Subject: Survey drone for landfill and fire-site work

Hello,

We measure gas and hot spots over landfills and burnt-out halls. We need an industrial hexacopter drone that carries our thermal camera and gas module together. We would take 30 a year.

It should hover for 18 minutes with both aboard and weigh no more than 11 kg at take-off. On other days it carries a 2.5 kg load instead of the camera, on four M4 screws at 150 x 85 mm. It flies from a 1.6 m pad. In the van, no piece may exceed 600 x 550 x 620 mm. One person must be able to get it flying again within five minutes of damaging a rotor, without soldering.

The camera is 83 x 70 x 68 mm, weighs 425 g and has two 1/4-20 threads on top. It must look straight down, 25° above the horizon and 140° to each side, and stay clear of 100 mm grass. The gas module is a round board, 116 mm across and 30 mm high. It must get air that the rotors have not yet stirred, and not its own exhaust.

We work from 0 to 30 °C and in light showers. Our chargers take six-cell 22.2 V lithium packs with XT90 plugs. The pilot must be able to tell by eye which way the aircraft points.

Without camera and gas module, each aircraft should cost no more than €7,000 to make. We expect a builder with the usual workshop: milling, turning, routing, sheet metal, several kinds of printing and electronics assembly, plus suppliers for moulding, casting, extrusion, composites and finishing.

Please tell us what you would propose.

Regards,
Head of field measurement

**Design reasoning**

**What has to be lifted**

The nominal take-off mass in my specification is 8.9 kg, but adding up the groups gives about 9.9 kg, so I size for the heavier figure. Each of six rotors then hovers on 9.9 x 9.81 / 6 = 16.2 N. With the 2.5 kg load in place of about 1 kg of gimbal and camera, the aircraft weighs 11.4 kg and each rotor needs 18.6 N.

The pad and the hover time fix the propeller. Motors on a 500 mm radius stand 500 mm apart, and 432 mm (17 inch) propellers leave 68 mm between discs. The reach is 1,432 mm. With 15 inch propellers, rotor power rises by a factor of 432/381, and an 18-minute hover falls to about 16 minutes on the same charge. Twenty-inch discs would overlap here; moving the motors out until the gap is 68 mm again takes the reach to 1.66 m.

A 4014 motor of 360 rpm/V gives 36 N at 0.8 N m and 6,900 rpm. Torque follows thrust, so hover takes 16.2/36 x 0.8 = 0.36 N m, and 0.41 N m with the heavy load, against 0.5 N m rated. Each speed controller is limited to 30 A, and the flight controller holds the six together to 170 A. That leaves 170/180 x 216 = 204 N, or 2.1 times the weight.

Hover draws about 1,300 W. Two stock 10 Ah packs in parallel hold 444 Wh; 18 minutes uses 390 Wh.

**Six arms that come off**

The aircraft can't travel at its full reach. Folding arms are the obvious answer, but four of the arms are 425 mm long from the body's face, and their axis is only 385 mm above the ground, so they can't hang straight down. A folded arm also stays wired to the body, so a damaged rotor means a repair on site. I make each arm a plug with its own motor and speed controller. A spare arm made for that station then replaces a damaged one.

Bending must stay out of the contacts. The pilot of an aluminium spigot, 21.91 mm in diameter and 29.5 mm long, sits in a 22 mm bore, and an M30 x 1.5 union nut draws it home. A 3 mm key sets its angle before the contacts meet. Two 3.5 mm bullet contacts carry power and two 2 mm ones carry throttle and current reading. Each station has its insulators turned to another of six positions, so an arm in the wrong place stops 9.5 mm out, with its pins 2.8 mm short of the sleeves.

**Plates, tubes and the price**

The body is two 2 mm plates, 46 mm apart, with an arm block screwed between them at each station. Thrust on a long arm gives about 13.8 N m at the block's screws, or 287 N in each plate. A moulded shell would need fewer screws, but 30 aircraft a year would have to carry its mould.

For plates and tubes I weigh carbon against phenolic laminate. Carbon is about eight times as stiff. Phenolic is cheaper, and it doesn't conduct beside the power board. The price aim decides for phenolic, and I pay in flex. Only the legs are carbon, because a hard landing could break phenolic ones. The 22 x 20 mm arm tube carries 36 x 292 / 331 = 32 MPa at the end of its bond. That leaves out the notch there, fatigue and damp, so its strength isn't shown; it has to be worked out with the supplier's fatigue values before release. With a modulus of 7 GPa, the motor rises 36 x 292³ / (3 x 7,000 x 3,645) = 12 mm at full thrust. Carbon tube of the same size would fit if flight tests demand it.

The other processes follow the volume. Wall panels, pod covers and nose caps are filament-printed ASA. The hood, leg brackets, feet and insulators are powder-printed nylon. The coupling's metal parts are turned, and arm blocks and tube clamps milled. None of these needs a mould. The covers are red on the left, green on the right, white in front and orange behind, so the pilot can read the heading.

**Camera below, air inlet above**

The camera hangs on three direct-drive hollow-shaft motors, each rated at 0.12 N m. The pan axis is the heaviest: 0.9 kg at about 50 mm is 0.0023 kg m², and reaching 90°/s in 0.1 s takes 0.04 N m. Each axis runs close to the centre of what it carries, so gravity adds little. The brackets are bent 5052 sheet, 6 mm for the two arms and 4 mm for the cradle. A dowel on each axis is the end stop.

Four silicone balls of 2.5 N/mm carry the 1.0 kg gimbal. It sags 1 mm and bounces at 16 Hz, while the rotors hover at 78 Hz, so about 4 % of their shake comes through. Two drop pins catch the gimbal if a ball tears.

Fixed legs of 16 x 14 mm carbon tube are simpler and lighter than retracting ones, but they stand in the picture at some pan angles.

The gas module sits in a pod on the roof. Its nozzle ends about 80 mm above the propeller hubs, and the exhaust leaves forward, below the rotors. The navigation antenna and compass stand on a mast, about 170 mm above the power board.

**Power, leads and heat**

The packs ride on slides in acetal rails behind the gimbal, each with a spring latch. Their leads run through XT90 sockets to the power board, which feeds every arm through a 40 A fuse and an XT60 plug. Between body and motor pod, each arm's leads lie inside its tube. Gimbal leads pass through the hollow shafts. The pod and the navigation antenna plug in from outside by sealed M8 connectors. Air hoses sit on barbs, with a loop that lets the dome lift. Radio and computer give off 8 W each, into finned sinks that reach through the floor into the open air.

**Building and opening it**

Press-in nuts, a gasket and standoffs go on the bottom plate first, then arm sockets and blocks, posts and walls, electronics, carrier plate and legs. The roof closes last, with service loops that let it lift 140 mm. The sensor pod, the gimbal, the finished arms, the propellers and the packs follow. To open the body, the sensor pod comes off first, by one plug and one cross bolt, and then 33 roof screws. That is slow, but arms, packs, camera and pod all change without it.

**Check against the brief**

- Take-off mass, 11 kg: met by estimate at 9.9 kg with camera and gas module aboard; to be weighed. With the 2.5 kg load it is about 11.4 kg, which is too much if the limit holds there as well. Does it? If so, this load needs a pair of packs at least 0.4 kg lighter than the present 2.6 kg, and its hover falls to about 15 x 2.2 / 2.6 = 13 minutes.
- Hover, 18 minutes: met on paper for fresh, warm packs, with 12 % of the charge left. Not shown at 0 °C or with aged packs, which can lose that much: their capacity must be measured cold, and if it falls below 390 Wh they must go in prewarmed or be larger. With the 2.5 kg load I expect about 15 minutes.
- Load, 2.5 kg: met for thrust, at 1.8 times the weight; the carrier plate's flex is to be tested. The load bars have the M4 pattern.
- Pad, 1.6 m: met, 1.43 m.
- Van, 600 x 550 x 620 mm: met. The body on its legs is 518 x 476 x 551 mm; an arm is 444 mm long with its propeller turned across.
- Rotor damage, five minutes: one nut per arm, no soldering, but each station needs its own spare arm; to be timed.
- Camera angles: met in level hover, with 5° kept clear of the stops: 105° down, 40° up, 162° to each side, against 90°, 25° and 140°. The body's own tilt in wind or fast flight comes off these. Tilt stops at 95° and 35° would lose straight down as soon as the nose rises, and 25° up when it dips by more than 5°; at 110° and 45° they leave 15° for it both ways. Flights in wind have to show whether that is enough. The legs still cross the picture at some pan angles, and the rotors stand in it when the camera looks 25° up. Can you use such pictures?
- Grass, 100 mm: met, about 113 mm at full roll.
- Clean sample air: to be tested with tracer gas, in hover and forward flight; if exhaust or stirred air reaches the nozzle, it must be longer.
- Heading by eye: coloured covers; to be tested at working distance.
- Showers and 0 to 30 °C: to be tested. Gaskets seal roof and walls, but the openings underneath only drain, and phenolic takes up water at cut edges, which need varnish. The nozzle opens upward, so rain can wet its filter; it needs a cap with side inlets, which isn't in the model yet. I estimate the heat sinks at 70 °C on the ground on a 30 °C day. That can burn a hand at the load screws, and the fins end only 1 mm above the load, which leaves no room for a guard. A hot-surface mark stands beside each sink, on the carrier plate, and the load may be changed only with the packs unplugged and the fins cool. That doesn't remove the hazard: load bars 14 mm high instead of 10 must make room for a guard, and would leave about 109 mm for grass.
- Interfaces: XT90 six-cell packs are taken. I have assumed camera threads 18 mm apart, and a gas module with four screw holes, an 8 mm exhaust hole, 24 mm height in the middle, 12 V supply and a pump driver. Are yours like that?
- €7,000: not costed; a priced parts list must settle it before release. Phenolic stock, bought tube sizes and mould-free parts serve it; the carbon legs cost more.

The main weak spot is flex. With 0.4 kg at its end, a long arm swings at about 14 Hz, close to the gimbal's 16 Hz. If the motor plate worked alone, it would tilt the motor by 36 x 36² / (2 x 7,000 x 28.7) = 0.12 rad, or 7°, at full thrust; the pod floor shares that load by an amount I can't yet state. A 3 mm motor plate would cut the tilt to 7 x (2/3)³ = 2°, and carbon arm tubes would raise the arm to about 14 x √8 = 40 Hz. The thicker plate must go in unless a sum with the pod floor clears the present one, and the carbon tubes if flight tests show that the arms shake the gimbal; these tests must come before the first batch. Standing still, a leg is bent at its bracket with 24 x 186 / 166 = 27 MPa, so a hard landing could break a phenolic one and tip the aircraft with its rotors turning. The legs are therefore carbon tube of the same size, at a higher price, and a drop test at 11.4 kg must show that they and their brackets hold. Carbon also conducts, and these legs stand beside the radio's antennas, so a range test at every heading must show that they don't cut the link.

The two packs must go in equally charged. If they don't, the fuller one drives a current into the other that can start a fire; the charge over-current protection inside each pack must cut it off, and a bench test has to prove that before the first flight.

design.py (build123d, millimetres) builds the pieces and their assembly, and ends with product, the parts list, where each made piece names the folder of its shop programs. Its other words: bodies: what moves as one, the first standing still; joins: how the copies of a body hold; joints: a tree, each at 0 in the pose drawn; after: joints that move first; holds_by: the pair that keeps a setting, or hand, or load; stops: copies that meet at the end of a range; cables: drawn only; order: each copy with the way it comes from, and how far; show: about six seconds of the product at work; comes_out: pulls right out; yearly: how many are made in a year; spec: the ratings, loads, sizes and flows of such a product; drives: what moves each axis; tools: tool points with their payload; balances: it walks, flies, swims or balances. Part 1 of 4:

FILE: design.py
"""Modular industrial hexacopter with plug-in arms, an air-sampling pod and a thermal camera on a gimbal."""
import math

from build123d import *



def sin(angle):
    return math.sin(math.radians(angle))


def cos(angle):
    return math.cos(math.radians(angle))


def four(x, y):
    return [(x, y), (-x, y), (-x, -y), (x, -y)]


def circle_of(diameter, count, start=0):
    return [(diameter / 2 * cos(start + 360 * k / count), diameter / 2 * sin(start + 360 * k / count)) for k in range(count)]


def mirrored(way, sx, sy):
    return (sx * way.X, sy * way.Y, way.Z)


def on_arm(angle, radial, across):
    return (radial * cos(angle) - across * sin(angle), radial * sin(angle) + across * cos(angle))


# Fasteners
M3, M3_CLEAR, INSERT_D, INSERT_L, INSERT_HOLE, PRESS_NUT_HOLE = 3, 3.2, 4, 5, 7, 4.2
CHAMFER, M3_CORE, RUN_OUT, REAM_STOCK = 0.5, 2.5, 3, 0.2
M3_WASHER, M4, M4_CLEAR = (7, 0.5), 4, 4.5

# Layout; the lamps look toward -y
ARM_ANGLES = (300, 0, 60, 120, 180, 240)
BLADE_ANGLES = (7, 88, -9, 9, 88, -12)
MOTOR_R, Z_ARM = 500, 385
PLATE, CARRIER_T, ROOM, SPACER_L = 2, 3, 46, 14
Z_FLOOR, Z_ROOF = Z_ARM - ROOM / 2, Z_ARM + ROOM / 2
Z_TOP, Z_BELLY = Z_ROOF + PLATE, Z_FLOOR - PLATE
Z_CARRIER = Z_BELLY - SPACER_L
Z_UNDER = Z_CARRIER - CARRIER_T

# Body: an octagon with an arm on each side face and on each slanted face
HALF_X, HALF_Y, SLANT, PLATE_CORNER = 177, 133, 136, 3
FACES = [HALF_X if angle % 180 == 0 else SLANT for angle in ARM_ANGLES]
WALL_INSET, WALL, WALL_H, WALL_END = 1, 2, 44, 0.8
SEAM = 0.4  # between panel and flange; silicone sealant fills it
GASKET_INSET, GASKET_W, GASKET_T, GASKET_GAP = 0.5, 3, 1.5, 1  # foam, squeezed by a third
POST_FLATS, POST_INSET, POST_ACROSS, POST_THREAD, POST_BOSS, POST_PLAY = 6, 7, 48, 8, 11, 0.4  # the panels keep the hexagon posts from turning
POSTS = [*four(HALF_X - POST_INSET, (SLANT - POST_INSET - (HALF_X - POST_INSET) * cos(60)) / sin(60)),
         *four(*on_arm(60, SLANT - POST_INSET, -POST_ACROSS)), (0, HALF_Y - POST_INSET), (0, POST_INSET - HALF_Y)]
ROOF_POSTS = POSTS[:-1]  # the front post stands under the pod's outlet and only props the roof
CORNER_POST = Location(POSTS[0], -30)
SPACER_D, SHORT_SPACER_L, STANDOFF_FLATS = 8, 5, 6
CARRIER_SCREWS = [*four(124, 72), *four(20, 85)]
CARRIER_SIDE, CARRIER_FRONT = 52, 100
TONGUE_X = 68  # the carrier's tongue has the latch holes
RAMP_ANGLE, RAMP_LAND = 30, 0.3  # presses the latch pins down as a pack slides home
BUTTON_X, BUTTON_THREAD, BUTTON_L = 20, 12, 19  # arming button in the rear wall

# Arm coupling; z runs outward from the body's face
FLANGE_W, FLANGE_T, FLANGE_D, FLANGE_PITCH = 46, 3.5, 62, 38
BLOCK_W, BLOCK_L, BLOCK_WALL, BLOCK_SHELF, BLOCK_THREAD, FLANGE_THREAD = 45, 30, 8, 6, 8, 6
BLOCK_SCREWS = [(across, back) for back in (7.5, 29.5) for across in (-14, 14)]
BARREL_D, BARREL_L = 28, 24
NOSE_THREAD, NOSE_PITCH, NOSE_L, RELIEF_D, RELIEF_L = 30, 1.5, 11, 27.6, 3  # M30 x 1.5
PILOT_D, PILOT_PLAY, PILOT_L, SOCKET_FLOOR = 22, 0.09, 29.5, -21  # hard anodising takes 0.05 of the play; pilot and thread run in PTFE grease
CONTACT_D, CONTACT_FLANGE, CONTACT_PLAY, CONTACT_BACK, CONTACT_END = 16, 18.5, 0.2, -31, 31  # the flange passes the key
CONTACT_PITCH, CONTACT_RELIEF_D, CONTACT_RELIEF_L, CONTACT_LUG, CONTACT_NUT = 1, 14.6, 1.5, 2, 4  # M16 x 1
# Stock bullet contacts as (pin, body, length of the pin, hole for the lead), glued into two insulators on a mating jig
POWER_BULLET, SIGNAL_BULLET = (3.5, 4.5, 8, 3.7), (2, 2.8, 7, 1.8)
BULLET_BODY, BULLET_SLEEVE, BULLET_CUP, BULLET_PLAY, BULLET_SINK = 6, 13, 4, 0.2, 0.8
POWER_POLES, SIGNAL_POLES = [(-3.3, -1), (3.3, -1)], [(-2.1, 4), (2.1, 4)]
POLES = [(POWER_POLES, POWER_BULLET), (SIGNAL_POLES, SIGNAL_BULLET)]
# The pins end 3 and 4 short of the spigot's mouth, and the socket's insulator reaches in to meet them
PLUG_FACE, PLUG_FLOOR, PLUG_BORE, CONTACT_NOSE, CONTACT_GAP = -7.5, 2, 12.4, 15.4, 0.5
SOCKET_FACE = PLUG_FACE - CONTACT_GAP
# Each station has its insulators in another of six positions; a wrong arm stops on its coding tongue, short of the contacts and of the nut's thread
CODES, CODE_FLAT, CODE_W, CODE_L = (0, 180, 60, -60, 120, -120), 5, 9, 10
NOTCH_W, NOTCH_R, NOTCH_PLAY, DIMPLE = 3, 7.8, 0.2, 2.8
KEY_D, KEY_HOLE, KEY_L, KEY_Z, KEY_TOP = 3, 2.98, 4, -6, 13.6  # the key finds its way 3.5 before the insulator enters the spigot
KEYWAY_W, KEYWAY_END, KEYWAY_LEAD = 3.1, -5.5, 1
CORD, GROOVE_D, GROOVE_W, GROOVE_Z = 1.5, 19.6, 2.1, 3  # O-ring 19 x 1.5, behind the keyway, so that it runs on plain bore only
SHOULDER_D, SHOULDER_T = 28, 2.5
SLEEVE_END, BOND_L, GLUE_GAP = 32, 40, 0.1
SLEEVE_SCREW, SLEEVE_SCREW_Z, SLEEVE_SCREW_ANGLES = 2.5, 27, (90, 210, 330)
NUT_D, NUT_FLATS, NUT_BAND, NUT_LIP, NUT_BORE, NUT_RECESS = 37, 34, 4.5, 2, 22.4, 30.5  # for a 34 spanner
NUT_END = NOSE_L + SHOULDER_T + NUT_LIP
RING_D, RING_L, RING_BORE, RING_GAP, RING_PIN_HOLE = 28, 6, 22.1, 1.2, 2.6
RING_SLIT, RING_SCREW_ANGLE = 1, 20
RING_Z = NUT_END + RING_GAP
TUBE_D, TUBE_WALL, TUBE_CHAMFER = 22, 1, 0.4
TUBE_PIN, TUBE_PIN_HOLE, TUBE_PIN_L, TUBE_PIN_Z = 2, 2.05, 4, 10  # a pin at each end of the tube sets the motor upright

# Motor pod; x runs outward from the motor's axis
POD_H, POD_W, POD_IN, POD_WAIST, POD_BULGE = 30, 43, -90, 18.5, 24
COVER_END, COVER_WALL, COVER_FRONT, COVER_BAND, COVER_RAMP, COVER_DIP, COVER_LIP = -30, 1.5, 2.2, 11, 3, 1, 15
CAP_START, CAP_END, CAP_CORNER, CAP_WALL, CAP_FRONT, CAP_BOSS, SHELL_PLAY = 29, 61, 16, 1.6, 7, 8, 0.3
CLAMP_XS, CAP_X, BOLT_Y = (-84, -36), 43, 16
POD_BOLTS = [(x, y) for x in (*CLAMP_XS, CAP_X) for y in (-BOLT_Y, BOLT_Y)]
CLAMP_W, CLAMP_T, CLAMP_SLIT, CLAMP_BORE = 39.4, 7, 1, TUBE_D + 0.1  # slides on by hand; the pod bolts draw the slit shut by 0.3
TUBE_STOP, TUBE_STOP_T = (9.5, 17), 1.6  # two lugs in the cover stop the tube with its pin hole under the clamp's
VENT_X, VENT_R, VENT_ARC, VENT_W = -72, 18, 60, 3.5
COVER_H = POD_H - 0.5  # lets the bolts bear on the clamps alone
LEAD_SLOT_X, LEAD_SLOT = 44, (9, 17)
LEAD_SLEEVE, LEAD_SLEEVE_END, LEAD_Z = (11, 4.4), 33, 2.8
TIE_W, TIE_T, TIE_SLOT = 3, 1, (6, 3.4)
ESC_L, ESC_W, ESC_H = 44, 26, 13
LED_HOLE, LED_SINK = 5.1, 9
TUBE_LENGTHS = {face: MOTOR_R + COVER_END - face - SLEEVE_END for face in (HALF_X, SLANT)}

# Motor and propeller; z from the motor's foot
MOTOR_D, MOTOR_H, MOTOR_PCD, MOTOR_FOOT, MOTOR_BASE_D, MOTOR_SHAFT, MOTOR_CENTRE_HOLE = 47, 33, 25, 4, 45, 5, 10
CAN_Z, CAN_H, SPOKES, TEETH, MAGNETS = 6, 20, 12, 18, 24
BEARING_D, BEARING_W, BEARING_ZS = 11, 5, (2.5, 20.5)  # 685
MOTOR_HOLES = circle_of(MOTOR_PCD, 4, 45)
ADAPTER_D, ADAPTER_T, ADAPTER_BOSS, ADAPTER_SEAT, ADAPTER_H, ADAPTER_PILOT = 24, 2.5, 15, 12, 37, 3
ADAPTER_HOLES, ADAPTER_HOLE = circle_of(19.5, 4, 45), 2.2
STUD, STUD_PITCH, STUD_PLAIN, STUD_RELIEF_D, STUD_RELIEF_L = 6, 1, 4, 4.6, 2  # M6 propeller stud
PROP_D, HUB_D, HUB_H, HUB_BORE = 432, 21, 6.5, 6.1
WASHER_D, WASHER_T, WASHER_TOP, WASHER_RIM, WASHER_BORE = 19, 3, 12, 1.2, 6.2
# Blade sections: radius, leading edge, trailing edge, pitch angle, thickness, height of the leading edge
BLADE = [(5, 8.5, -8.5, 0, 5, 0), (17, 9, -9, 2, 5, 0), (31, 9, -10, 9, 4.6, 0.5), (47, 11, -20, 18, 3.8, 1.5), (65, 13, -29, 18, 3.4, 2.5),
         (86, 14, -29, 15, 3, 3), (113, 13, -25, 11.5, 2.6, 3), (145, 12, -20, 9, 2.2, 3), (175, 10, -15, 7.5, 1.8, 2.5),
         (197, 8, -12, 7, 1.4, 2), (210, 5, -10, 6.5, 1.1, 1.5), (PROP_D / 2, 0, -8, 6, 0.7, 1)]

# Landing gear
FOOT_X, FOOT_Y, FOOT_R, SPLAY, RAKE = 246, 225, 13, 16, 29
LEG_D, LEG_WALL, LEG_PLAY, FOOT_STOP, FOOT_LEG, FOOT_SKID, FOOT_EDGE = 16, 1, 0.2, 15, 44, 40, 1
LEG_RUN = (Z_UNDER - FOOT_R) / (cos(SPLAY) * cos(RAKE))
HIP = (FOOT_X - LEG_RUN * cos(RAKE) * sin(SPLAY), FOOT_Y - LEG_RUN * sin(RAKE))
LEG_L, SKID_L = 365, 2 * (FOOT_Y - FOOT_STOP)
LEG_PLANE = Plane(origin=(0, 0, 0), x_dir=(-cos(SPLAY), 0, -sin(SPLAY)), z_dir=(sin(SPLAY) * cos(RAKE), sin(RAKE), -cos(SPLAY) * cos(RAKE)))
BRACKET_PAD, BRACKET_CENTRE, BRACKET_T, BRACKET_NECK, BRACKET_END = (44, 43, 8), (0, 4.5), 7, 31, 49
BRACKET_SCREWS, BRACKET_SEAT = [(-17, -11), (-17, 19), (16, -4)], 7.6  # from below, through bracket and carrier into the body's standoffs
EAR_W, EAR_OUT, EAR_ROOT, EAR_SCREW_R, EAR_SCREW_ZS, EAR_SEAT, SLIT = 12, 18.5, 10, 13.5, (35.5, 44), 7, 2
TRAP_FLATS, TRAP_DEPTH = 5.8, 1.5  # holds an M3 nut against turning
ANTENNA_X, ANTENNA_Y, SMA_D, SMA_PITCH, SMA_L, SMA_HOLE = 171, 11, 6.35, 0.706, 11, 6.5  # SMA 1/4-36 bulkheads
ANTENNA_LEAN, CAN_TURN = 7, 30
ANTENNAS = [(x, y) for y in (-ANTENNA_Y, ANTENNA_Y) for x in (ANTENNA_X, -ANTENNA_X)]

# Hood and navigation antenna
HOOD_BASE, HOOD_TOP, HOOD_H, HOOD_BOSS = (74, 126, 9), (58, 102, 7), 31, 9
HOOD_MOUTH = (HOOD_TOP[0] - 2 * WALL, HOOD_TOP[1] - 2 * WALL, HOOD_TOP[2] - WALL)
HOOD_SCREWS, HATCH = four(23, 44), (46, 60, 6)
LID_SCREW_Y, LID_BOSS_H = -23, 10  # the front pair stands clear of the sensor pod
LID_SCREWS = [(x, max(y, LID_SCREW_Y)) for x, y in HOOD_SCREWS]
Z_LID = Z_TOP + HOOD_H + PLATE
MAST_D, MAST_WALL, MAST_SEAT, MAST_L = 5, 1, 10, 76
MAST_FOOT_D, MAST_FOOT_T, MAST_BOSS, MAST_FOOT_H, MAST_THREAD = 26, 6, 9, 22, 7
# The compass is clocked all the way down: two screws into the antenna, a pin at each end of the mast, a second screw in the foot
MAST_SCREWS, MAST_PIN_Z, GNSS_SCREWS, GNSS_THREAD = [(0, 0), (0, -9)], 5, [(-10, 0), (10, 0)], 5.5
CUP_D, CUP_RIM, CUP_CONE, CUP_NECK, CUP_H = 36, 8, 4, 8, 20
Z_CUP = Z_LID + MAST_FOOT_H + MAST_L - 2 * MAST_SEAT
GNSS_D, GNSS_H = 73, 10
GNSS_NOTCH, GNSS_NOTCH_ANGLE = (14, 1.6, 0.8), 185
GROMMET_HOLE, GROMMET_BORE, GROMMET_RIM, TIGHT_BORE = 8, 5.5, 10, 3.5
# The pod and the navigation antenna plug in from outside, by sealed M8 x 1 sockets and angled plugs
M8, M8_BODY, M8_HOLE, M8_FLATS, M8_NUT, M8_NOSE, M8_TAIL, M8_GRIP, M8_RISE, M8_ELBOW = 8, 10, 10.2, 13, 2.5, 7, 8, 5, 14, 22
POD_SOCKET_AT, GNSS_SOCKET_AT, POD_LEAD = (58, -20), (8, 28), (44, 10)

# Sensor pod; z from its underside
SENSOR_Y, SENSOR_D, SENSOR_H, SENSOR_SEAM, SENSOR_BAND, SENSOR_CROWN, SENSOR_EDGE, SENSOR_HEEL = -88, 128, 60, 13, 8, 2, 10, 10
STAND_H, STAND_T, STAND_BASE, STAND_SHIFT, COLUMN_D = 39, 4, (52, 52, 4), -4, 24
STAND_SCREWS = [(x, y + STAND_SHIFT) for x, y in four(21, 21)]
# The cross bolt, at 0.2 N m, draws both halves of the tray's slit collar shut on the stand's solid peg
PEG_D, PEG_L, PEG_PLAY, COLLAR_D, COLLAR_L, CROSS_SEAT, CROSS_BOLT_Z = 16, 20, 0.2, 23, 16, 9, -11
OUTLET_D, OUTLET_BORE, OUTLET_Z, OUTLET_END, BRANCH_Y = 15, 11, 15, -74, -44
SIDE_BOSSES, SIDE_BOSS_D, SIDE_BOSS_L = [(BRANCH_Y, 26), (-29, OUTLET_Z)], 10, 10
STUB_D, STUB_BORE, STUB_L, STUB_PLAY = 8, 4, 10, 1  # takes the pump's hose
TRAY_HUB, TRAY_HUB_H, TRAY_CONE = 24, 7, 104  # the floor thickens toward the collar
SENSOR_SCREWS, SENSOR_BOSS, SENSOR_BOARD_Z, BOARD_T = four(42, 24), 9, 8, 1.6  # the screws straddle the hood
HOSE_D, BARB_D, BARB_L, FLOW_CAP, CELL_H = 4, 3, 4, (52, 52, 6), 18  # hose 4 x 2.5
FILTER_BARB, CAP_BARBS, CAP_BARB_Z = (10, 0, -17), [(-4, -18), (12.5, -20)], 27.5
PUMP, PUMP_AT, PUMP_BARBS = (20, 14, 26), (-26, -39), [(3, 23), (-5, 17.5)]
NOZZLE_D, NOZZLE_TIP, NOZZLE_H, NOZZLE_BODY, NOZZLE_NECK, NOZZLE_BORE = 21, 13, 26, 11, 20, 6
NOZZLE_THREAD, NOZZLE_PITCH, NOZZLE_STUB = 12, 1, 10  # M12 x 1 into the filter
Z_SENSOR = Z_TOP + STAND_H

# Lamp; z runs forward from the front wall
LAMP_Z, LAMP_W, LAMP_H, LAMP_L, LAMP_FRONT, LAMP_RIM = 382, 104, 38, 26, 3.5, 1
HUMP_BASE, HUMP_TOP, HUMP_RISE, HUMP_PANEL, HUMP_BLEND = (54, 21), (40, 16), 4, (34, 11, 0.5), 5
LENS_X, LENS_D, EYE_D, EYE_BODY = 35.5, 17, 13, 19
LAMP_SCREWS, LAMP_BOSS, LAMP_LEAD_X, LAMP_LEAD_HOLE, LAMP_PLUG_X = four(19, 14), 7.6, 14, GROMMET_RIM + 1, 12
LAMP_BACK, LAMP_SEAT = PLATE + GASKET_GAP, 6
LAMP_BOARD, LAMP_BOARD_Z, LAMP_BOARD_SCREWS, LAMP_BOARD_HOLE, LAMP_BOARD_EYE = (92, 20, 4), 12, [(-19, 0), (19, 0)], 2.4, 6

# Electronics
POWER_BOARD, POWER_T, STACK = (100, 132, 12), 2, four(27, 27)
PAD_RS, PAD_ACROSS, XT60_HOLE, PACK_WIRE_HOLE = {HALF_X: 44, SLANT: 62}, 3.6, 4.5, 4.2
XT60, XT60_NOSE, XT60_BASE, XT60_H, XT60_PIN = (8.2, 15.7), (6, 13.4, 7.5), 8, 24, 3.5  # XT60 board socket and cable plug
ARM_PADS = [[on_arm(angle, PAD_RS[face], side * PAD_ACROSS) for side in (1, -1)] for angle, face in zip(ARM_ANGLES, FACES)]
PACK_PLUS, PACK_MINUS, SENSE_PLUG = (2.9, 57), (17, 59), (0, -60)
OUTLETS = {"computer": (42, -36), "radio": (-42, -36), "converter": (-42, 24), "pilot A": (43, -15), "pilot B": (-43, -15), "lamp": (12, -60), "pod": (-12, -60)}
PACK_PADS = [[(side * x, y) for side in (1, -1)] for x, y in (PACK_PLUS, PACK_MINUS)]
DECK_W, DECK_TONGUE, PAD_SIZE, PAD_T, PAD_PLACES = 66, (46, 98), 16, 3, four(13, 36)
Z_POWER = Z_FLOOR + SHORT_SPACER_L
Z_DECK = Z_POWER + POWER_T + SPACER_L
Z_AUTOPILOT = Z_DECK + PLATE + PAD_T
AUTOPILOT, CUBE = (44, 94, 15), (38, 38, 19)
UNIT_EAR = 4.5
CONVERTER, CONVERTER_AT, AVIONIC, AVIONIC_AT = (42, 24, 12), (-86, 24), (60, 38, 15), (88, -52)
AVIONIC_PLACES = [(side * AVIONIC_AT[0], AVIONIC_AT[1]) for side in (1, -1)]
UNIT_SCREWS = [(x, y + side * (size[1] / 2 + UNIT_EAR)) for (x, y), size in zip((CONVERTER_AT, *AVIONIC_PLACES), (CONVERTER, AVIONIC, AVIONIC)) for side in (1, -1)]
SINK, SINK_BASE, FIN_T, FINS, SINK_WINDOW = (50, 32, 28), 3, 1.2, 9, (52, 34, 2)
HEAT_MARK, HEAT_MARK_X = (12, 24, 0.3), 121.5  # warning label between sink and leg bracket
XT90_AT, XT90, XT90_PITCH, XT90_WINDOW, XT90_POLE, XT90_PIN = (118, 47), (11, 22), 31, (18, 28, 4), 5.5, 4.5  # XT90 panel socket
HEAD_ROOM = 6.5  # lets an M3 screw and its key through
XT90_PLACES = [(side * XT90_AT[0], XT90_AT[1]) for side in (1, -1)]
XT90_SCREWS = [(x, y + side * XT90_PITCH / 2) for x, y in XT90_PLACES for side in (1, -1)]
# A saddle on each side holds the main leads, tied down, at half the body's height
MAIN_LEAD, MAIN_PITCH, MAIN_H = 5, 6.4, ROOM / 2
SADDLE, SADDLE_AT, SADDLE_TURN, SADDLE_POST, SADDLE_PILOT = (46, 15, 7), (72, 63), 19, 8, (2.3, 10)
SADDLE_POSTS, SADDLE_TIES = [(-10, 0), (10, 0)], [(-18, 0), (18, 0)]
TIED_H = SADDLE[2] - TIE_T + MAIN_LEAD / 2
SADDLES = [Pos(side * SADDLE_AT[0], SADDLE_AT[1], Z_FLOOR) * Rot(0, 0, 90 + side * (90 - SADDLE_TURN)) for side in (1, -1)]
SADDLE_SCREWS = [tuple((saddle * Pos(x, y)).position)[:2] for saddle in SADDLES for x, y in SADDLE_POSTS]
PAYLOAD_AT, PAYLOAD_THREAD, PAYLOAD_L, PAYLOAD_GRIP = (-92, -88), 12, 16, 6  # M12 x 1 panel socket; the plug hangs free under the carrier
COAX_PLACES = [(136, 0), (-136, 0)]

# Batteries; y from the front of the bay, which takes packs up to 180 long
BAY_Y, PACK, PACK_Y, PACK_PAD = -18, (68, 170, 56), 87, 1  # a stock six-cell 10 Ah pack
RAIL_PITCH, RAIL_W, RAIL_H, RAIL_L, RAIL_GROOVE, RAIL_LIP, RAIL_SLOT, RAIL_BOLTS = 96, 16, 11, 146, 4, 3, 2.3, (10, 73, 136)
FLARE, FLARE_ANGLE = 2, 30  # the mouths of the slots, above and below
FLARE_L = FLARE * cos(FLARE_ANGLE) / sin(FLARE_ANGLE)
RAIL_XS, PACK_XS = (RAIL_PITCH, 0, -RAIL_PITCH), (RAIL_PITCH / 2, -RAIL_PITCH / 2)
RAIL_SCREWS = [(x, BAY_Y + y) for x in RAIL_XS for y in RAIL_BOLTS]
SLIDE_W, SLIDE_TAB, SLIDE_END, SLIDE_WINDOW = RAIL_PITCH - RAIL_W + 2 * RAIL_GROOVE - 0.6, 94, 206, (44, 56, 8)
TONGUE_Y = BAY_Y + SLIDE_END
Z_SLIDE = Z_UNDER - RAIL_H + RAIL_LIP
STRAP_W, STRAP_T, STRAP_YS, STRAP_SLOT = 20, 1.5, (42, 128), (3.4, 24)
LATCH_Y, LATCH_THREAD, LATCH_PIN, LATCH_HOLE, LATCH_STROKE, LATCH_BITE, LATCH_NOSE = 194, 8, 4, 4.6, 5, 2.6, 1.2

# Load mount and gimbal
BAR, BAR_L, BAR_YS, BAR_SCREW_XS, LOAD_SCREW_X = 10, 216, (-113, -28), (-102, -64, 64, 102), 86
BAR_SCREWS = [(x, y) for y in BAR_YS for x in BAR_SCREW_XS]
LOAD_SCREWS = [(x, y) for y in BAR_YS for x in (-LOAD_SCREW_X, LOAD_SCREW_X)]
FREE_X = 75  # four free M4 threads in the bars, 150 x 85, take any other load
FREE_HOLES = [(x, y) for y in BAR_YS for x in (-FREE_X, FREE_X)]
Z_LOAD = Z_UNDER - BAR - PLATE
GIMBAL_Y, DAMPERS, DAMPER_EDGE = -62, four(40, 22), 9
# Hollow silicone balls of 2.5 N/mm each: the gimbal sags 1 and bounces at 16 Hz, a fifth of the rotors' speed in hover
DAMPER_D, DAMPER_H, DAMPER_WALL, DAMPER_SHOULDER, DAMPER_NECK, DAMPER_LIP, DAMPER_BORE = 18, 15, 1.5, 11, 8, 12, 5
# Two drop pins hang from the load plate through the gimbal plate without touching it, and catch it after a fall of 3
DROP_PINS, DROP_D, DROP_HEAD, DROP_HOLE, DROP_GAP = [(side * DAMPERS[0][0], 0) for side in (1, -1)], 6, 15, 10, 3
DROP_L = DAMPER_H + PLATE + DROP_GAP
Z_GIMBAL = Z_LOAD - DAMPER_H - PLATE
DRIVE_D, DRIVE_L, DRIVE_STATOR, DRIVE_BORE, DRIVE_THREAD = 42, 24, 9, 7, 6
STATOR_HOLES, ROTOR_HOLES, LEAD_HOLE = circle_of(29, 4, 45), circle_of(20, 4, 45), 8
STRIP_W, STRIP_CORNER, ARM_STRIP, CRADLE_STRIP = 36, 12, (6, 9), (4, 5)  # a strip's thickness and inner bend radius
ARM_T, CRADLE_T, LAP = ARM_STRIP[0], CRADLE_STRIP[0], STRIP_W / 2
PAN, ROLL, TILT = -33, 32, 28
PAN_DROP, PAN_KNEE, PAN_NOSE, ROLL_BACK, ROLL_TAIL, CRADLE_GAP = 99, 24, 34, 62, 34, 6
PAN_LEAD, CAMERA_X, CAMERA_Z = 21.5, 19, -1  # these put each axis through the centre of what it carries
CAMERA, CAMERA_STEP, THERMAL_AT, THERMAL_D, DAYLIGHT_AT = (83, 70, 68), 6, (20, 12), 35, (-10, 20)
TRIPOD, TRIPOD_PITCH, TRIPOD_L, TRIPOD_X, TRIPOD_Y, TRIPOD_SLOT, TRIM = 6.35, 1.27, 9.5, -12, 9, 6.6, 2  # 1/4-20 camera screws; their slots trim the roll balance
STABILISER, STABILISER_X = (20, 16, 9), -30  # the controller with its gyro rides on the cradle
CAMERA_TOP, CAMERA_SIDE = CAMERA_Z + CAMERA[2] / 2 - CAMERA_STEP, CAMERA_X - CAMERA[0] / 2
CRADLE_X, CRADLE_END = CAMERA_SIDE - CRADLE_GAP - CRADLE_T, CAMERA_X - TRIM - CHAMFER
YOKE_X = CRADLE_X - DRIVE_L
PAN_BACK = ROLL_BACK + ARM_T + DRIVE_L - PAN_LEAD
# End stops: a dowel on each axis meets a spacer, the roll arm's edge, or the cradle's edge and lug
STOP_D, STOP_HOLE, PAN_STOP_L, LONG_STOP_L, LUG_L, LUG_CORNER = 4, 3.97, 20, 35, 13, 2
PAN_LIMIT, ROLL_LIMIT, TILT_UP, TILT_DOWN = 167, 45, 45, 110  # tilt has 15 degrees to spare for the body's own
PAN_STOP_R = (SPACER_D + STOP_D) / 4 / cos(PAN_LIMIT / 2)
ROLL_STOP_R, TILT_STOP_R = ((LAP + STOP_D / 2) / cos(limit) for limit in (ROLL_LIMIT, TILT_UP))
LUG_EDGE = STOP_D / 2 - TILT_STOP_R * cos(TILT_DOWN)


def motor_face(leg, along, pattern):
    return [(leg, along, 0, LEAD_HOLE), *[(leg, along + u, v, M3_CLEAR) for u, v in pattern]]


# Bent brackets: the middle line of the strip, and its holes as (leg, along the leg, across, diameter)
MID, CRADLE_MID = ARM_T / 2, CRADLE_T / 2
PAN_ARM = [(-PAN_NOSE, -MID), (PAN_KNEE, -MID), (PAN_BACK + MID, PAN_KNEE - PAN_BACK - 2 * MID), (PAN_BACK + MID, -PAN_DROP - LAP)]
PAN_ARM_HOLES = [*motor_face(0, PAN_NOSE, ROTOR_HOLES), *motor_face(2, PAN_DROP + PAN_ARM[2][1], STATOR_HOLES),
                 (0, PAN_NOSE - PAN_STOP_R, 0, STOP_HOLE), (2, PAN_DROP + PAN_ARM[2][1] - ROLL_STOP_R, 0, STOP_HOLE)]
ROLL_ARM = [(ROLL_TAIL, ROLL_BACK + MID), (YOKE_X - MID, ROLL_BACK + MID), (YOKE_X - MID, -LAP)]
ROLL_ARM_HOLES = [*motor_face(0, ROLL_TAIL, ROTOR_HOLES), *motor_face(1, ROLL_BACK + MID, STATOR_HOLES), (1, ROLL_BACK + MID - TILT_STOP_R, 0, STOP_HOLE)]
CRADLE = [(CRADLE_X + CRADLE_MID, -LAP), (CRADLE_X + CRADLE_MID, CAMERA_TOP + CRADLE_MID), (CRADLE_END, CAMERA_TOP + CRADLE_MID)]
CRADLE_HOLES = [*motor_face(0, LAP, ROTOR_HOLES), *[(1, CAMERA_X + STABILISER_X - CRADLE[1][0], side * (STABILISER[1] / 2 + UNIT_EAR), M3) for side in (1, -1)]]
CAMERA_SCREWS = [(CAMERA_X + TRIPOD_X, side * TRIPOD_Y) for side in (1, -1)]

# Turned outlines as (diameter, z)
C = CHAMFER
SOCKET_NOSE = [(NOSE_THREAD - 2, NOSE_L), (NOSE_THREAD, NOSE_L - 1), (NOSE_THREAD, RELIEF_L), (RELIEF_D, RELIEF_L), (RELIEF_D, 0), (FLANGE_D, 0), (FLANGE_D, -FLANGE_T)]
SOCKET_BARREL = [(BARREL_D - 0.1 - 2 * C, -BARREL_L), (BARREL_D - 0.1, C - BARREL_L), (BARREL_D - 0.1, -FLANGE_T)]
SOCKET_BORE = [(PILOT_D + 2 * C, NOSE_L), (PILOT_D, NOSE_L - C), (PILOT_D, SOCKET_FLOOR), (CONTACT_D + CONTACT_PLAY, SOCKET_FLOOR), (CONTACT_D + CONTACT_PLAY, -BARREL_L)]
PILOT, PILOT_END, BOND_D = PILOT_D - PILOT_PLAY, NOSE_L - PILOT_L, TUBE_D - 2 * TUBE_WALL - 2 * GLUE_GAP
SPIGOT_PILOT = [(PILOT - 2, PILOT_END), (PILOT, PILOT_END + 1), (PILOT, NOSE_L), (SHOULDER_D, NOSE_L)]
SPIGOT_SLEEVE = [(BOND_D - 2 * C, SLEEVE_END + BOND_L), (BOND_D, SLEEVE_END + BOND_L - C), (BOND_D, SLEEVE_END), (TUBE_D, SLEEVE_END),
                 (TUBE_D, NOSE_L + SHOULDER_T), (SHOULDER_D, NOSE_L + SHOULDER_T)]
NUT_OUTSIDE = [(NUT_D - 2 * C, RELIEF_L), (NUT_D, RELIEF_L + C), (NUT_D, NUT_END - 1), (NUT_D - 2, NUT_END)]
NUT_INSIDE = [(NOSE_THREAD, RELIEF_L), (NOSE_THREAD, NOSE_L), (NUT_RECESS, NOSE_L), (NUT_RECESS, NUT_END - NUT_LIP), (NUT_BORE, NUT_END - NUT_LIP), (NUT_BORE, NUT_END)]
RING_OUTSIDE = [(RING_D - 2 * C, RING_L), (RING_D, RING_L - C), (RING_D, 0)]
STUD_START = ADAPTER_SEAT + STUD_PLAIN + STUD_RELIEF_L
ADAPTER_OUTSIDE = [(STUD - 1.4, ADAPTER_H), (STUD, ADAPTER_H - 0.7), (STUD, STUD_START), (STUD_RELIEF_D, STUD_START), (STUD_RELIEF_D, STUD_START - STUD_RELIEF_L),
                   (STUD, STUD_START - STUD_RELIEF_L), (STUD, ADAPTER_SEAT), (ADAPTER_BOSS, ADAPTER_SEAT), (ADAPTER_BOSS, ADAPTER_T), (ADAPTER_D, ADAPTER_T), (ADAPTER_D, 0)]
WASHER_OUTSIDE = [(WASHER_TOP, WASHER_T), (WASHER_D, WASHER_RIM), (WASHER_D, 0)]
MAST_FOOT_OUTSIDE = [(MAST_BOSS - 2 * C, MAST_FOOT_H), (MAST_BOSS, MAST_FOOT_H - C), (MAST_BOSS, MAST_FOOT_T), (MAST_FOOT_D, MAST_FOOT_T), (MAST_FOOT_D, 0)]
CUP_OUTSIDE = [(CUP_NECK - 2 * C, 0), (CUP_NECK, C), (CUP_NECK, CUP_H - CUP_RIM - CUP_CONE), (CUP_D - 2 * CUP_CONE, CUP_H - CUP_RIM - CUP_CONE), (CUP_D, CUP_H - CUP_RIM), (CUP_D, CUP_H)]
NOZZLE_OUTSIDE = [(NOZZLE_TIP - 3, NOZZLE_H), (NOZZLE_TIP, NOZZLE_H - 1.5), (NOZZLE_TIP, NOZZLE_NECK), (NOZZLE_D, NOZZLE_BODY), (NOZZLE_D, 0)]
NOZZLE_SCREW = [(NOZZLE_THREAD - 1.4, -NOZZLE_STUB), (NOZZLE_THREAD, 0.7 - NOZZLE_STUB), (NOZZLE_THREAD, -WALL), (NOZZLE_THREAD - 1.6, -WALL), (NOZZLE_THREAD - 1.6, 0)]
DROP_OUTSIDE = [(DROP_D - C, 0), (DROP_D, -C / 2), (DROP_D, -DROP_L), (DROP_HEAD, -DROP_L), (DROP_HEAD, -DROP_L - PLATE)]
CONTACT_RUN_OUT = SOCKET_FLOOR - CONTACT_LUG - CONTACT_RELIEF_L
CONTACT_TAIL = [(CONTACT_D - 1.4, CONTACT_BACK), (CONTACT_D, CONTACT_BACK + 0.7), (CONTACT_D, CONTACT_RUN_OUT), (CONTACT_RELIEF_D, CONTACT_RUN_OUT),
                (CONTACT_RELIEF_D, SOCKET_FLOOR - CONTACT_LUG), (CONTACT_D, SOCKET_FLOOR - CONTACT_LUG), (CONTACT_D, SOCKET_FLOOR)]

UP = (Align.CENTER, Align.CENTER, Align.MIN)
DOWN = (Align.CENTER, Align.CENTER, Align.MAX)
CUT = Mode.SUBTRACT


# ---------------------------------------------------------------- shared sketches

def section(*points):
    """Half the section of a round piece, from (diameter, z) points."""
    with BuildSketch(Plane.XZ) as sketch:
        Polygon(*[(d / 2, z) for d, z in points], align=None)
    return sketch.sketch


def octagon(inset=0):
    x, y, slant = HALF_X - inset, HALF_Y - inset, SLANT - inset
    side, end = (slant - x * cos(60)) / sin(60), (slant - y * sin(60)) / cos(60)
    with BuildSketch() as sketch:
        Polygon((x, -side), (x, side), (end, y), (-end, y), (-x, side), (-x, -side), (-end, -y), (end, -y), align=None)
        fillet(sketch.vertices(), PLATE_CORNER)
    return sketch.sketch


def wall_run(near, posts):
    """The stretch of wall between two flanges that lies nearest a point, with an eye for each of its posts."""
    with BuildSketch() as ring:
        add(octagon(WALL_INSET))
        add(octagon(WALL_INSET + WALL), mode=CUT)
        with Locations([Location(on_arm(angle, face, 0), angle) for angle, face in zip(ARM_ANGLES, FACES)]):
            Rectangle(4 * FLANGE_T, FLANGE_W + 2 * SEAM, mode=CUT)
    with BuildSketch() as sketch:
        add(ring.faces().sort_by_distance((*near, 0))[0])
        fillet(sketch.edges().filter_by(lambda edge: abs(edge.length - WALL) < 0.01).vertices(), WALL_END)
        with Locations(posts):
            Circle(POST_BOSS / 2)
            RegularPolygon((POST_FLATS + POST_PLAY) / 2, 6, major_radius=False, mode=CUT)
    return sketch.sketch


def pod_outline():
    w, dip = POD_W / 2, POD_W / 2 - COVER_DIP
    half = [(POD_IN, w), (POD_IN + COVER_BAND, w), (POD_IN + COVER_BAND + COVER_RAMP, dip), (COVER_END - COVER_BAND - COVER_RAMP, dip), (COVER_END - COVER_BAND, w),
            (COVER_END, w), (-POD_WAIST, POD_WAIST), (0, POD_BULGE), (POD_WAIST, POD_WAIST), (CAP_START, w), (CAP_END, w)]
    with BuildSketch() as sketch:
        Polygon(*[(x, -y) for x, y in half], *half[::-1], align=None)
        fillet(sketch.vertices().group_by(Axis.X)[-1], CAP_CORNER)
        fillet(sketch.vertices().filter_by_position(Axis.X, -1, 1), POD_BULGE)
        fillet(sketch.vertices().filter_by(lambda v: abs(abs(v.X) - POD_WAIST) < 0.01), CAP_CORNER / 2)
        fillet(sketch.vertices().filter_by_position(Axis.X, POD_IN - 1, COVER_END + 1), PLATE_CORNER)
    return sketch.sketch


def block_screw_places():
    return [on_arm(angle, face - back, across) for angle, face in zip(ARM_ANGLES, FACES) for across, back in BLOCK_SCREWS]


def bracket_screw_places():
    return [place for corner in zip(*[four(HIP[0] + x, HIP[1] + y) for x, y in BRACKET_SCREWS]) for place in corner]


def standoff_places():
    return CARRIER_SCREWS + bracket_screw_places()


# ---------------------------------------------------------------- body

def make_top_plate():
    with BuildPart() as plate:
        with BuildSketch():
            add(octagon())
            RectangleRounded(*HATCH, mode=CUT)  # the flight controller reaches up into the hood
        extrude(amount=PLATE)
        with Locations(ROOF_POSTS + block_screw_places() + HOOD_SCREWS):
            Hole(M3_CLEAR / 2)
        with Locations([(x, SENSOR_Y + y) for x, y in STAND_SCREWS]):
            Hole(PRESS_NUT_HOLE / 2)
        with Locations(POD_SOCKET_AT):
            Hole(M8_HOLE / 2)
    return plate.part


def make_bottom_plate():
    with BuildPart() as plate:
        with BuildSketch():
            add(octagon())
            with Locations(XT90_PLACES):
                RectangleRounded(XT90[0] + 0.4, XT90[1] + 0.4, 2, mode=CUT)
            with Locations(AVIONIC_PLACES):
                RectangleRounded(*SINK_WINDOW, mode=CUT)
        extrude(amount=PLATE)
        with Locations(POSTS + block_screw_places() + standoff_places() + STACK + XT90_SCREWS + SADDLE_SCREWS):
            Hole(M3_CLEAR / 2)
        with Locations(UNIT_SCREWS):
            Hole(PRESS_NUT_HOLE / 2)
        with Locations(COAX_PLACES + [PAYLOAD_AT]):
            Hole(GROMMET_HOLE / 2)
    return plate.part


def make_carrier_plate():
    half = [(CARRIER_FRONT, -HALF_Y), (HALF_X, -CARRIER_SIDE), (HALF_X, CARRIER_SIDE), (CARRIER_FRONT + RAIL_W / 2, BAY_Y + RAIL_L), (TONGUE_X, TONGUE_Y)]
    with BuildPart() as plate:
        with BuildSketch() as outline:
            Polygon(*half, *[(-x, y) for x, y in half[::-1]], align=None)
            fillet(outline.vertices(), 2 * PLATE_CORNER)
            with Locations(XT90_PLACES):
                RectangleRounded(*XT90_WINDOW, mode=CUT)
                SlotCenterToCenter(XT90_PITCH, HEAD_ROOM, rotation=90, mode=CUT)
            with Locations([(x, BAY_Y + PACK_Y) for x in PACK_XS]):
                RectangleRounded(*SLIDE_WINDOW, mode=CUT)
            with Locations(AVIONIC_PLACES):
                RectangleRounded(*SINK_WINDOW, mode=CUT)
        extrude(amount=CARRIER_T)
        with BuildSketch(Plane.YZ):
            rise = CARRIER_T - RAMP_LAND
            Polygon((TONGUE_Y - rise * cos(RAMP_ANGLE) / sin(RAMP_ANGLE), 0), (TONGUE_Y, 0), (TONGUE_Y, rise), align=None)
        extrude(amount=HALF_X, both=True, mode=CUT)
        with Locations(standoff_places() + BAR_SCREWS + RAIL_SCREWS):
            Hole(M3_CLEAR / 2)
        with Locations(ANTENNAS):
            Hole(SMA_HOLE / 2)
        with Locations([(x, BAY_Y + LATCH_Y) for x in PACK_XS]):
            Hole(LATCH_HOLE / 2)
        with Locations(PAYLOAD_AT):
            Hole(PAYLOAD_THREAD / 2 + 0.1)
    return plate.part


def make_gasket():
    with BuildPart() as gasket:
        with BuildSketch():
            add(octagon(GASKET_INSET))
            add(octagon(GASKET_INSET + GASKET_W), mode=CUT)
        extrude(amount=GASKET_T)
    return gasket.part


def make_corner_panel():
    """The origin is the corner's post; the slanted face runs along x."""
    with BuildPart() as panel:
        with BuildSketch():
            with Locations(CORNER_POST.inverse()):
                add(wall_run(POSTS[0], [POSTS[0], POSTS[4]]))
        extrude(amount=WALL_H / 2, both=True)
    return panel.part


def make_front_panel():
    with BuildPart() as panel:
        extrude(wall_run(POSTS[9], [POSTS[9]]), WALL_H / 2, both=True)
        with BuildSketch(Plane.XZ.offset(HALF_Y)):
            with Locations((0, LAMP_Z - Z_ARM)):
                with Locations(LAMP_SCREWS):
                    Circle(M3_CLEAR / 2 + 0.1)
                with Locations((LAMP_LEAD_X, 0)):
                    Circle(LAMP_LEAD_HOLE / 2)
        extrude(amount=-POST_INSET, mode=CUT)
    return panel.part


def make_rear_panel():
    with BuildPart() as panel:
        extrude(wall_run(POSTS[8], [POSTS[8]]), WALL_H / 2, both=True)
        with BuildSketch(Plane.XZ.offset(-HALF_Y)):
            with Locations((BUTTON_X, 0)):
                Circle(BUTTON_THREAD / 2 + SHELL_PLAY)
        extrude(amount=POST_INSET, mode=CUT)
    return panel.part


def make_post():
    with BuildPart() as post:
        with BuildSketch():
            RegularPolygon(POST_FLATS / 2, 6, major_radius=False)
        extrude(amount=ROOM)
        revolve(section((0, 0), (POST_FLATS - C, 0), (POST_FLATS + 3 * C, 2 * C), (POST_FLATS + 3 * C, ROOM - 2 * C), (POST_FLATS - C, ROOM), (0, ROOM)), Axis.Z, mode=Mode.INTERSECT)
        Cylinder(M3 / 2, POST_THREAD, align=UP, mode=CUT)
        with Locations((0, 0, ROOM)):
            Cylinder(M3 / 2, POST_THREAD, align=DOWN, mode=CUT)
        with Locations((0, 0, POST_THREAD), (0, 0, ROOM - POST_THREAD)):
            Cylinder(M3_CORE / 2, 2 * RUN_OUT, mode=CUT)  # the tap's run-out
    return post.part


def make_spacer():
    with BuildPart() as spacer:
        Cylinder(SPACER_D / 2, SPACER_L, align=UP)
        chamfer(spacer.edges().filter_by(GeomType.CIRCLE).sort_by(Axis.Z)[-1], CHAMFER)
        Hole(M3_CLEAR / 2)
    return spacer.part


def make_deck():
    with BuildPart() as deck:
        with BuildSketch() as outline:
            Rectangle(DECK_W, DECK_W)
            Rectangle(*DECK_TONGUE)
            fillet(outline.vertices(), PLATE_CORNER)
        extrude(amount=PLATE)
        with Locations(STACK):
            Hole(M3_CLEAR / 2)
    return deck.part


def make_lead_saddle():
    length, width, height = SADDLE
    with BuildPart() as saddle:
        with BuildSketch(Plane.YZ) as beam:
            with Locations((0, MAIN_H)):
                Rectangle(width, height, align=(Align.CENTER, Align.MAX))
                with GridLocations(MAIN_PITCH, 0, 2, 1):
                    Circle(MAIN_LEAD / 2, mode=CUT)
            fillet(beam.vertices().group_by(Axis.Y)[0], TIE_T)
        extrude(amount=length / 2, both=True)
        with Locations([(x, y, MAIN_H - height) for x, y in SADDLE_TIES]):
            Box(TIE_SLOT[1], width, TIE_T, align=UP, mode=CUT)
        with Locations(SADDLE_POSTS):
            Cylinder(SADDLE_POST / 2, MAIN_H - height, align=UP)
            Cylinder(SADDLE_PILOT[0] / 2, SADDLE_PILOT[1], align=UP, mode=CUT)
    return saddle.part


def make_autopilot_pad():
    with BuildPart() as pad:
        with BuildSketch():
            RectangleRounded(PAD_SIZE, PAD_SIZE, 2)
        extrude(amount=PAD_T)
    return pad.part


def make_power_board():
    with BuildPart() as board:
        with BuildSketch():
            RectangleRounded(*POWER_BOARD)
        extrude(amount=POWER_T)
        with Locations(STACK):
            Hole(M3_CLEAR / 2)
        for pairs, diameter in ((ARM_PADS, XT60_HOLE), (PACK_PADS, PACK_WIRE_HOLE)):
            with Locations([place for pair in pairs for place in pair]):
                Hole(diameter / 2)
    return board.part


# ---------------------------------------------------------------- arm coupling

def make_socket_block():
    """z = 0 is the face that takes the flange; y is up."""
    with BuildPart() as block:
        Box(BLOCK_W, ROOM, BLOCK_L, align=DOWN)
        with Locations((0, 0, -BLOCK_WALL)):
            Box(BLOCK_W, ROOM - 2 * BLOCK_SHELF, BLOCK_L, align=DOWN, mode=CUT)
        Hole(BARREL_D / 2)
        chamfer(block.faces().sort_by(Axis.Z)[-1].edges().filter_by(GeomType.CIRCLE), CHAMFER)
        with GridLocations(FLANGE_PITCH, FLANGE_PITCH, 2, 2):
            Cylinder(M3 / 2, FLANGE_THREAD, align=DOWN, mode=CUT)
            Cylinder(M3_CORE / 2, FLANGE_THREAD + RUN_OUT, align=DOWN, mode=CUT)
        for side in (1, -1):
            with Locations([Location((across, side * ROOM / 2, FLANGE_T - back), (side * 90, 0, 0)) for across, back in BLOCK_SCREWS]):
                Cylinder(M3 / 2, BLOCK_THREAD, align=UP, mode=CUT)
                Cylinder(M3_CORE / 2, BLOCK_THREAD + 2, align=UP, mode=CUT)
    return block.part

def make_socket():
    with BuildPart() as socket:
        revolve(section(*SOCKET_NOSE, *SOCKET_BARREL[::-1], *SOCKET_BORE[::-1]), Axis.Z)
        Box(FLANGE_W, WALL_H, 4 * BARREL_L, mode=Mode.INTERSECT)
        with GridLocations(FLANGE_PITCH, FLANGE_PITCH, 2, 2):
            Hole(M3_CLEAR / 2)
        with BuildSketch(Plane.XY.offset(SOCKET_FLOOR)):
            with PolarLocations(NOTCH_R - NOTCH_W / 2, len(CODES)):
                SlotCenterToCenter(NOTCH_W, NOTCH_W)
        extrude(amount=-BARREL_L, mode=CUT)
        with Locations(Plane(origin=(0, 0, KEY_Z), z_dir=(0, 1, 0))):
            Cylinder(KEY_HOLE / 2, BARREL_D, align=UP, mode=CUT)
    return socket.part


def make_spigot():
    with BuildPart() as spigot:
        revolve(section(*SPIGOT_PILOT, *SPIGOT_SLEEVE[::-1], (CONTACT_D, SLEEVE_END + BOND_L), (CONTACT_D, PILOT_END)), Axis.Z)
        revolve(section((GROOVE_D, GROOVE_Z), (SHOULDER_D, GROOVE_Z), (SHOULDER_D, GROOVE_Z + GROOVE_W), (GROOVE_D, GROOVE_Z + GROOVE_W)), Axis.Z, mode=CUT)
        with BuildSketch(Plane.XZ):
            with Locations((0, PILOT_END)):
                SlotCenterToCenter(2 * (KEYWAY_END - PILOT_END), KEYWAY_W, rotation=90)
                Trapezoid(KEYWAY_W + 2 * KEYWAY_LEAD, KEYWAY_LEAD, 45, align=(Align.CENTER, Align.MIN))
        extrude(amount=-PILOT_D, mode=CUT)
        for d, z, angle in [(TUBE_PIN_HOLE, SLEEVE_END + TUBE_PIN_Z, 270), (RING_PIN_HOLE, RING_Z + RING_L / 2, 90), *[(SLEEVE_SCREW, SLEEVE_SCREW_Z, a) for a in SLEEVE_SCREW_ANGLES]]:
            with Locations(Plane(origin=(0, 0, z), z_dir=(cos(angle), sin(angle), 0))):
                Cylinder(d / 2, SHOULDER_D, align=UP, mode=CUT)
    return spigot.part


def make_union_nut():
    with BuildPart() as nut:
        revolve(section(*NUT_OUTSIDE, *NUT_INSIDE[::-1]), Axis.Z)
        with BuildSketch(Plane.XY.offset(RELIEF_L + NUT_BAND)):
            Circle(NUT_D)
            RegularPolygon(NUT_FLATS / 2, 6, major_radius=False, mode=CUT)
        extrude(amount=NUT_END, mode=CUT)
    return nut.part


def make_lock_ring():
    with BuildPart() as ring:
        revolve(section(*RING_OUTSIDE, (RING_BORE, 0), (RING_BORE, RING_L)), Axis.Z)
        Box(RING_D, RING_SLIT, RING_L, align=(Align.MIN, Align.CENTER, Align.MIN), mode=CUT)
        with Locations(Plane(origin=(0, 0, RING_L / 2), z_dir=(cos(RING_SCREW_ANGLE), sin(RING_SCREW_ANGLE), 0))):
            Cylinder(SLEEVE_SCREW / 2, RING_D, align=UP, mode=CUT)
    return ring.part


def tube(diameter, wall, length):
    with BuildPart() as piece:
        with BuildSketch():
            Circle(diameter / 2)
            Circle(diameter / 2 - wall, mode=CUT)
        extrude(amount=length)
    return piece.part


def tube_pin_holes(length):
    """Along the tube, and on which side: underneath at the spigot, on top at the outer clamp."""
    return [(TUBE_PIN_Z, -1), (length + CLAMP_XS[1] - COVER_END, 1)]


def arm_tube(length):
    with BuildPart() as piece:
        add(tube(TUBE_D, TUBE_WALL, length))
        chamfer(piece.faces().sort_by(Axis.Z)[-1].outer_wire().edges(), TUBE_CHAMFER)
        for z, side in tube_pin_holes(length):
            with Locations(Plane(origin=(0, 0, z), z_dir=(0, side, 0))):
                Cylinder(TUBE_PIN_HOLE / 2, TUBE_D, align=UP, mode=CUT)
    return piece.part


def make_long_arm_tube():
    return arm_tube(TUBE_LENGTHS[SLANT])


def make_short_arm_tube():
    return arm_tube(TUBE_LENGTHS[HALF_X])


# ---------------------------------------------------------------- motor pod

def make_motor_plate():
    with BuildPart() as plate:
        with BuildSketch():
            add(pod_outline())
            with Locations((LEAD_SLOT_X, 0)):
                RectangleRounded(*LEAD_SLOT, 2, mode=CUT)
            with BuildLine(mode=Mode.PRIVATE) as vent:
                CenterArc((VENT_X + VENT_R, 0), VENT_R, 180 - VENT_ARC / 2, VENT_ARC)
            SlotArc(vent.edge(), VENT_W, mode=CUT)
        extrude(amount=PLATE)
        with Locations(POD_BOLTS + MOTOR_HOLES + [(x, 0) for x in CLAMP_XS]):
            Hole(M3_CLEAR / 2)
        Hole(MOTOR_CENTRE_HOLE / 2)
    return plate.part


def make_pod_floor():
    with BuildPart() as plate:
        with BuildSketch():
            add(pod_outline())
            with GridLocations(0, ESC_W + TIE_SLOT[1], 1, 2):
                SlotOverall(*TIE_SLOT, mode=CUT)
        extrude(amount=PLATE)
        with Locations(POD_BOLTS):
            Hole(M3_CLEAR / 2)
    return plate.part


def make_tube_clamp():
    with BuildPart() as clamp:
        with BuildSketch() as outline:
            Rectangle(CLAMP_W, POD_H)
            chamfer(outline.vertices(), CHAMFER)
            Circle(CLAMP_BORE / 2, mode=CUT)
        extrude(amount=CLAMP_T / 2, both=True)
        chamfer(clamp.edges().filter_by(GeomType.CIRCLE), CHAMFER)
        Box(CLAMP_W, CLAMP_SLIT, CLAMP_T, align=(Align.MIN, Align.CENTER, Align.CENTER), mode=CUT)
        with Locations(Plane.XZ):
            with GridLocations(2 * BOLT_Y, 0, 2, 1):
                Hole(M3_CLEAR / 2)
            Cylinder(TUBE_PIN_HOLE / 2, POD_H, align=DOWN, mode=CUT)
    return clamp.part


def make_pod_cover():
    w, dip = POD_W / 2 - COVER_WALL, POD_W / 2 - COVER_DIP - COVER_WALL
    room = [(POD_IN + COVER_FRONT, w), (POD_IN + COVER_BAND, w), (POD_IN + COVER_BAND + COVER_RAMP, dip), (COVER_END - COVER_BAND - COVER_RAMP, dip),
            (COVER_END - COVER_BAND, w), (COVER_END - COVER_FRONT, w), (COVER_END - COVER_FRONT, COVER_LIP), (0, COVER_LIP)]
    with BuildPart() as cover:
        with BuildSketch():
            add(pod_outline())
            with Locations((COVER_END, 0)):
                Rectangle(2 * CAP_END, 2 * POD_W, align=(Align.MIN, Align.CENTER), mode=CUT)
            Polygon(*[(x, -y) for x, y in room], *room[::-1], align=None, mode=CUT)
            with Locations([(COVER_END, side * sum(TUBE_STOP) / 2) for side in (1, -1)]):
                Rectangle(TUBE_STOP_T, TUBE_STOP[1] - TUBE_STOP[0], align=(Align.MIN, Align.CENTER))
        extrude(amount=COVER_H / 2, both=True)
        with BuildSketch(Plane.YZ.offset(POD_IN)):
            Circle(TUBE_D / 2 + SHELL_PLAY)
        extrude(amount=COVER_BAND, mode=CUT)
    return cover.part


def make_nose_cap():
    with BuildPart() as cap:
        with BuildSketch():
            add(pod_outline())
            with Locations((CAP_START, 0)):
                Rectangle(-2 * POD_IN, 2 * POD_W, align=(Align.MAX, Align.CENTER), mode=CUT)
            with Locations((CAP_END - CAP_FRONT, 0)):
                RectangleRounded(CAP_END, POD_W - 2 * CAP_WALL, CAP_CORNER - CAP_FRONT / 2, align=(Align.MAX, Align.CENTER), mode=CUT)
            with Locations(POD_BOLTS[-2:]):
                Circle(CAP_BOSS / 2 + 0.4)
                Circle(M3_CLEAR / 2 + 0.1, mode=CUT)
        extrude(amount=POD_H / 2, both=True)
        with Locations(Plane.YZ.offset(CAP_END)):
            CounterSinkHole(LED_HOLE / 2, LED_SINK / 2, CAP_FRONT + 1, 90)
    return cap.part


def make_propeller_adapter():
    with BuildPart() as adapter:
        revolve(section(*ADAPTER_OUTSIDE, (MOTOR_SHAFT, 0), (MOTOR_SHAFT, ADAPTER_PILOT), (MOTOR_SHAFT - REAM_STOCK, ADAPTER_PILOT),
                        (MOTOR_SHAFT - REAM_STOCK, ADAPTER_PILOT + 1), (0, ADAPTER_PILOT + 1), (0, ADAPTER_H)), Axis.Z)
        with Locations(ADAPTER_HOLES):
            Hole(ADAPTER_HOLE / 2)
    return adapter.part


def make_propeller_washer():
    with BuildPart() as washer:
        revolve(section(*WASHER_OUTSIDE, (WASHER_BORE, 0), (WASHER_BORE, WASHER_T)), Axis.Z)
    return washer.part


def aerofoil(radius, lead, trail, pitch, thickness, height):
    chord, sharp = (lead - trail) / cos(pitch), min(radius / 80, 0.55)
    points = []
    for t in range(0, 360, 20):
        along = (1 - cos(t)) / 2
        up = thickness / 2 * sin(t) * (1 + sharp * cos(t)) + 0.25 * sharp * chord * along * (1 - along)
        points.append((lead - along * chord * cos(pitch) - up * sin(pitch), height - along * chord * sin(pitch) + up * cos(pitch)))
    back, face = points[:10], [*points[9:], points[0]]
    with BuildSketch(Plane.YZ.offset(radius)) as sketch:
        with BuildLine():
            for side in (back, face):
                add(Edge.make_spline([Vector(*p) for p in side], parameters=list(range(len(side)))))
        make_face()
    return sketch.sketch


def make_propeller_ccw():
    with BuildPart() as blade:
        loft([aerofoil(*row) for row in BLADE])
    with BuildPart() as propeller:
        Cylinder(HUB_D / 2, HUB_H)
        with Locations(Rot(0, 0, 0), Rot(0, 0, 180)):
            add(blade.part)
        Hole(HUB_BORE / 2)
    return propeller.part


def make_propeller_cw():
    with BuildPart() as propeller:
        add(make_propeller_ccw())
        mirror(about=Plane.XZ, mode=Mode.REPLACE)
    return propeller.part


def make_motor_base():
    top = BEARING_ZS[1] + BEARING_W
    with BuildPart() as base:
        revolve(section((BEARING_D, 0), (42, 0), (MOTOR_BASE_D, 2), (MOTOR_BASE_D, 5.5), (42, 5.5), (40, MOTOR_FOOT), (14, MOTOR_FOOT), (14, top), (BEARING_D, top)), Axis.Z)
        with Locations(MOTOR_HOLES):
            Hole(M3 / 2)
        with PolarLocations(21, 4):
            with Locations((0, 0, 3.5)):
                Box(5, 9, 3, align=UP, mode=CUT)
    return base.part


def make_lead_sleeve():
    with BuildPart() as sleeve:
        with BuildSketch(Plane.YZ):
            with Locations((0, LEAD_Z)):
                SlotOverall(*LEAD_SLEEVE)
        extrude(amount=LEAD_SLEEVE_END)
        Cylinder(MOTOR_BASE_D / 2, MOTOR_H, mode=CUT)
    return sleeve.part


def make_motor_stator():
    with BuildPart() as stator:
        with BuildSketch(Plane.XY.offset(9)):
            Circle(10.5)
            with PolarLocations(15, TEETH):
                Rectangle(9.4, 2)
            with PolarLocations(19.3, TEETH):
                Rectangle(1, 5.4)
            Circle(7, mode=CUT)
        extrude(amount=14)
        with BuildSketch(Plane.XY.offset(6.5)):
            with PolarLocations(15, TEETH):
                Trapezoid(5.6, 7, 82, rotation=90)
        extrude(amount=19)
    return stator.part


def make_motor_can():
    with BuildPart() as can:
        with BuildSketch(Plane.XY.offset(CAN_Z)):
            Circle(MOTOR_D / 2)
            Circle(MOTOR_D / 2 - 1.5, mode=CUT)
            with PolarLocations(21.3, MAGNETS):
                Rectangle(2, 4.2)
        extrude(amount=CAN_H)
    return can.part
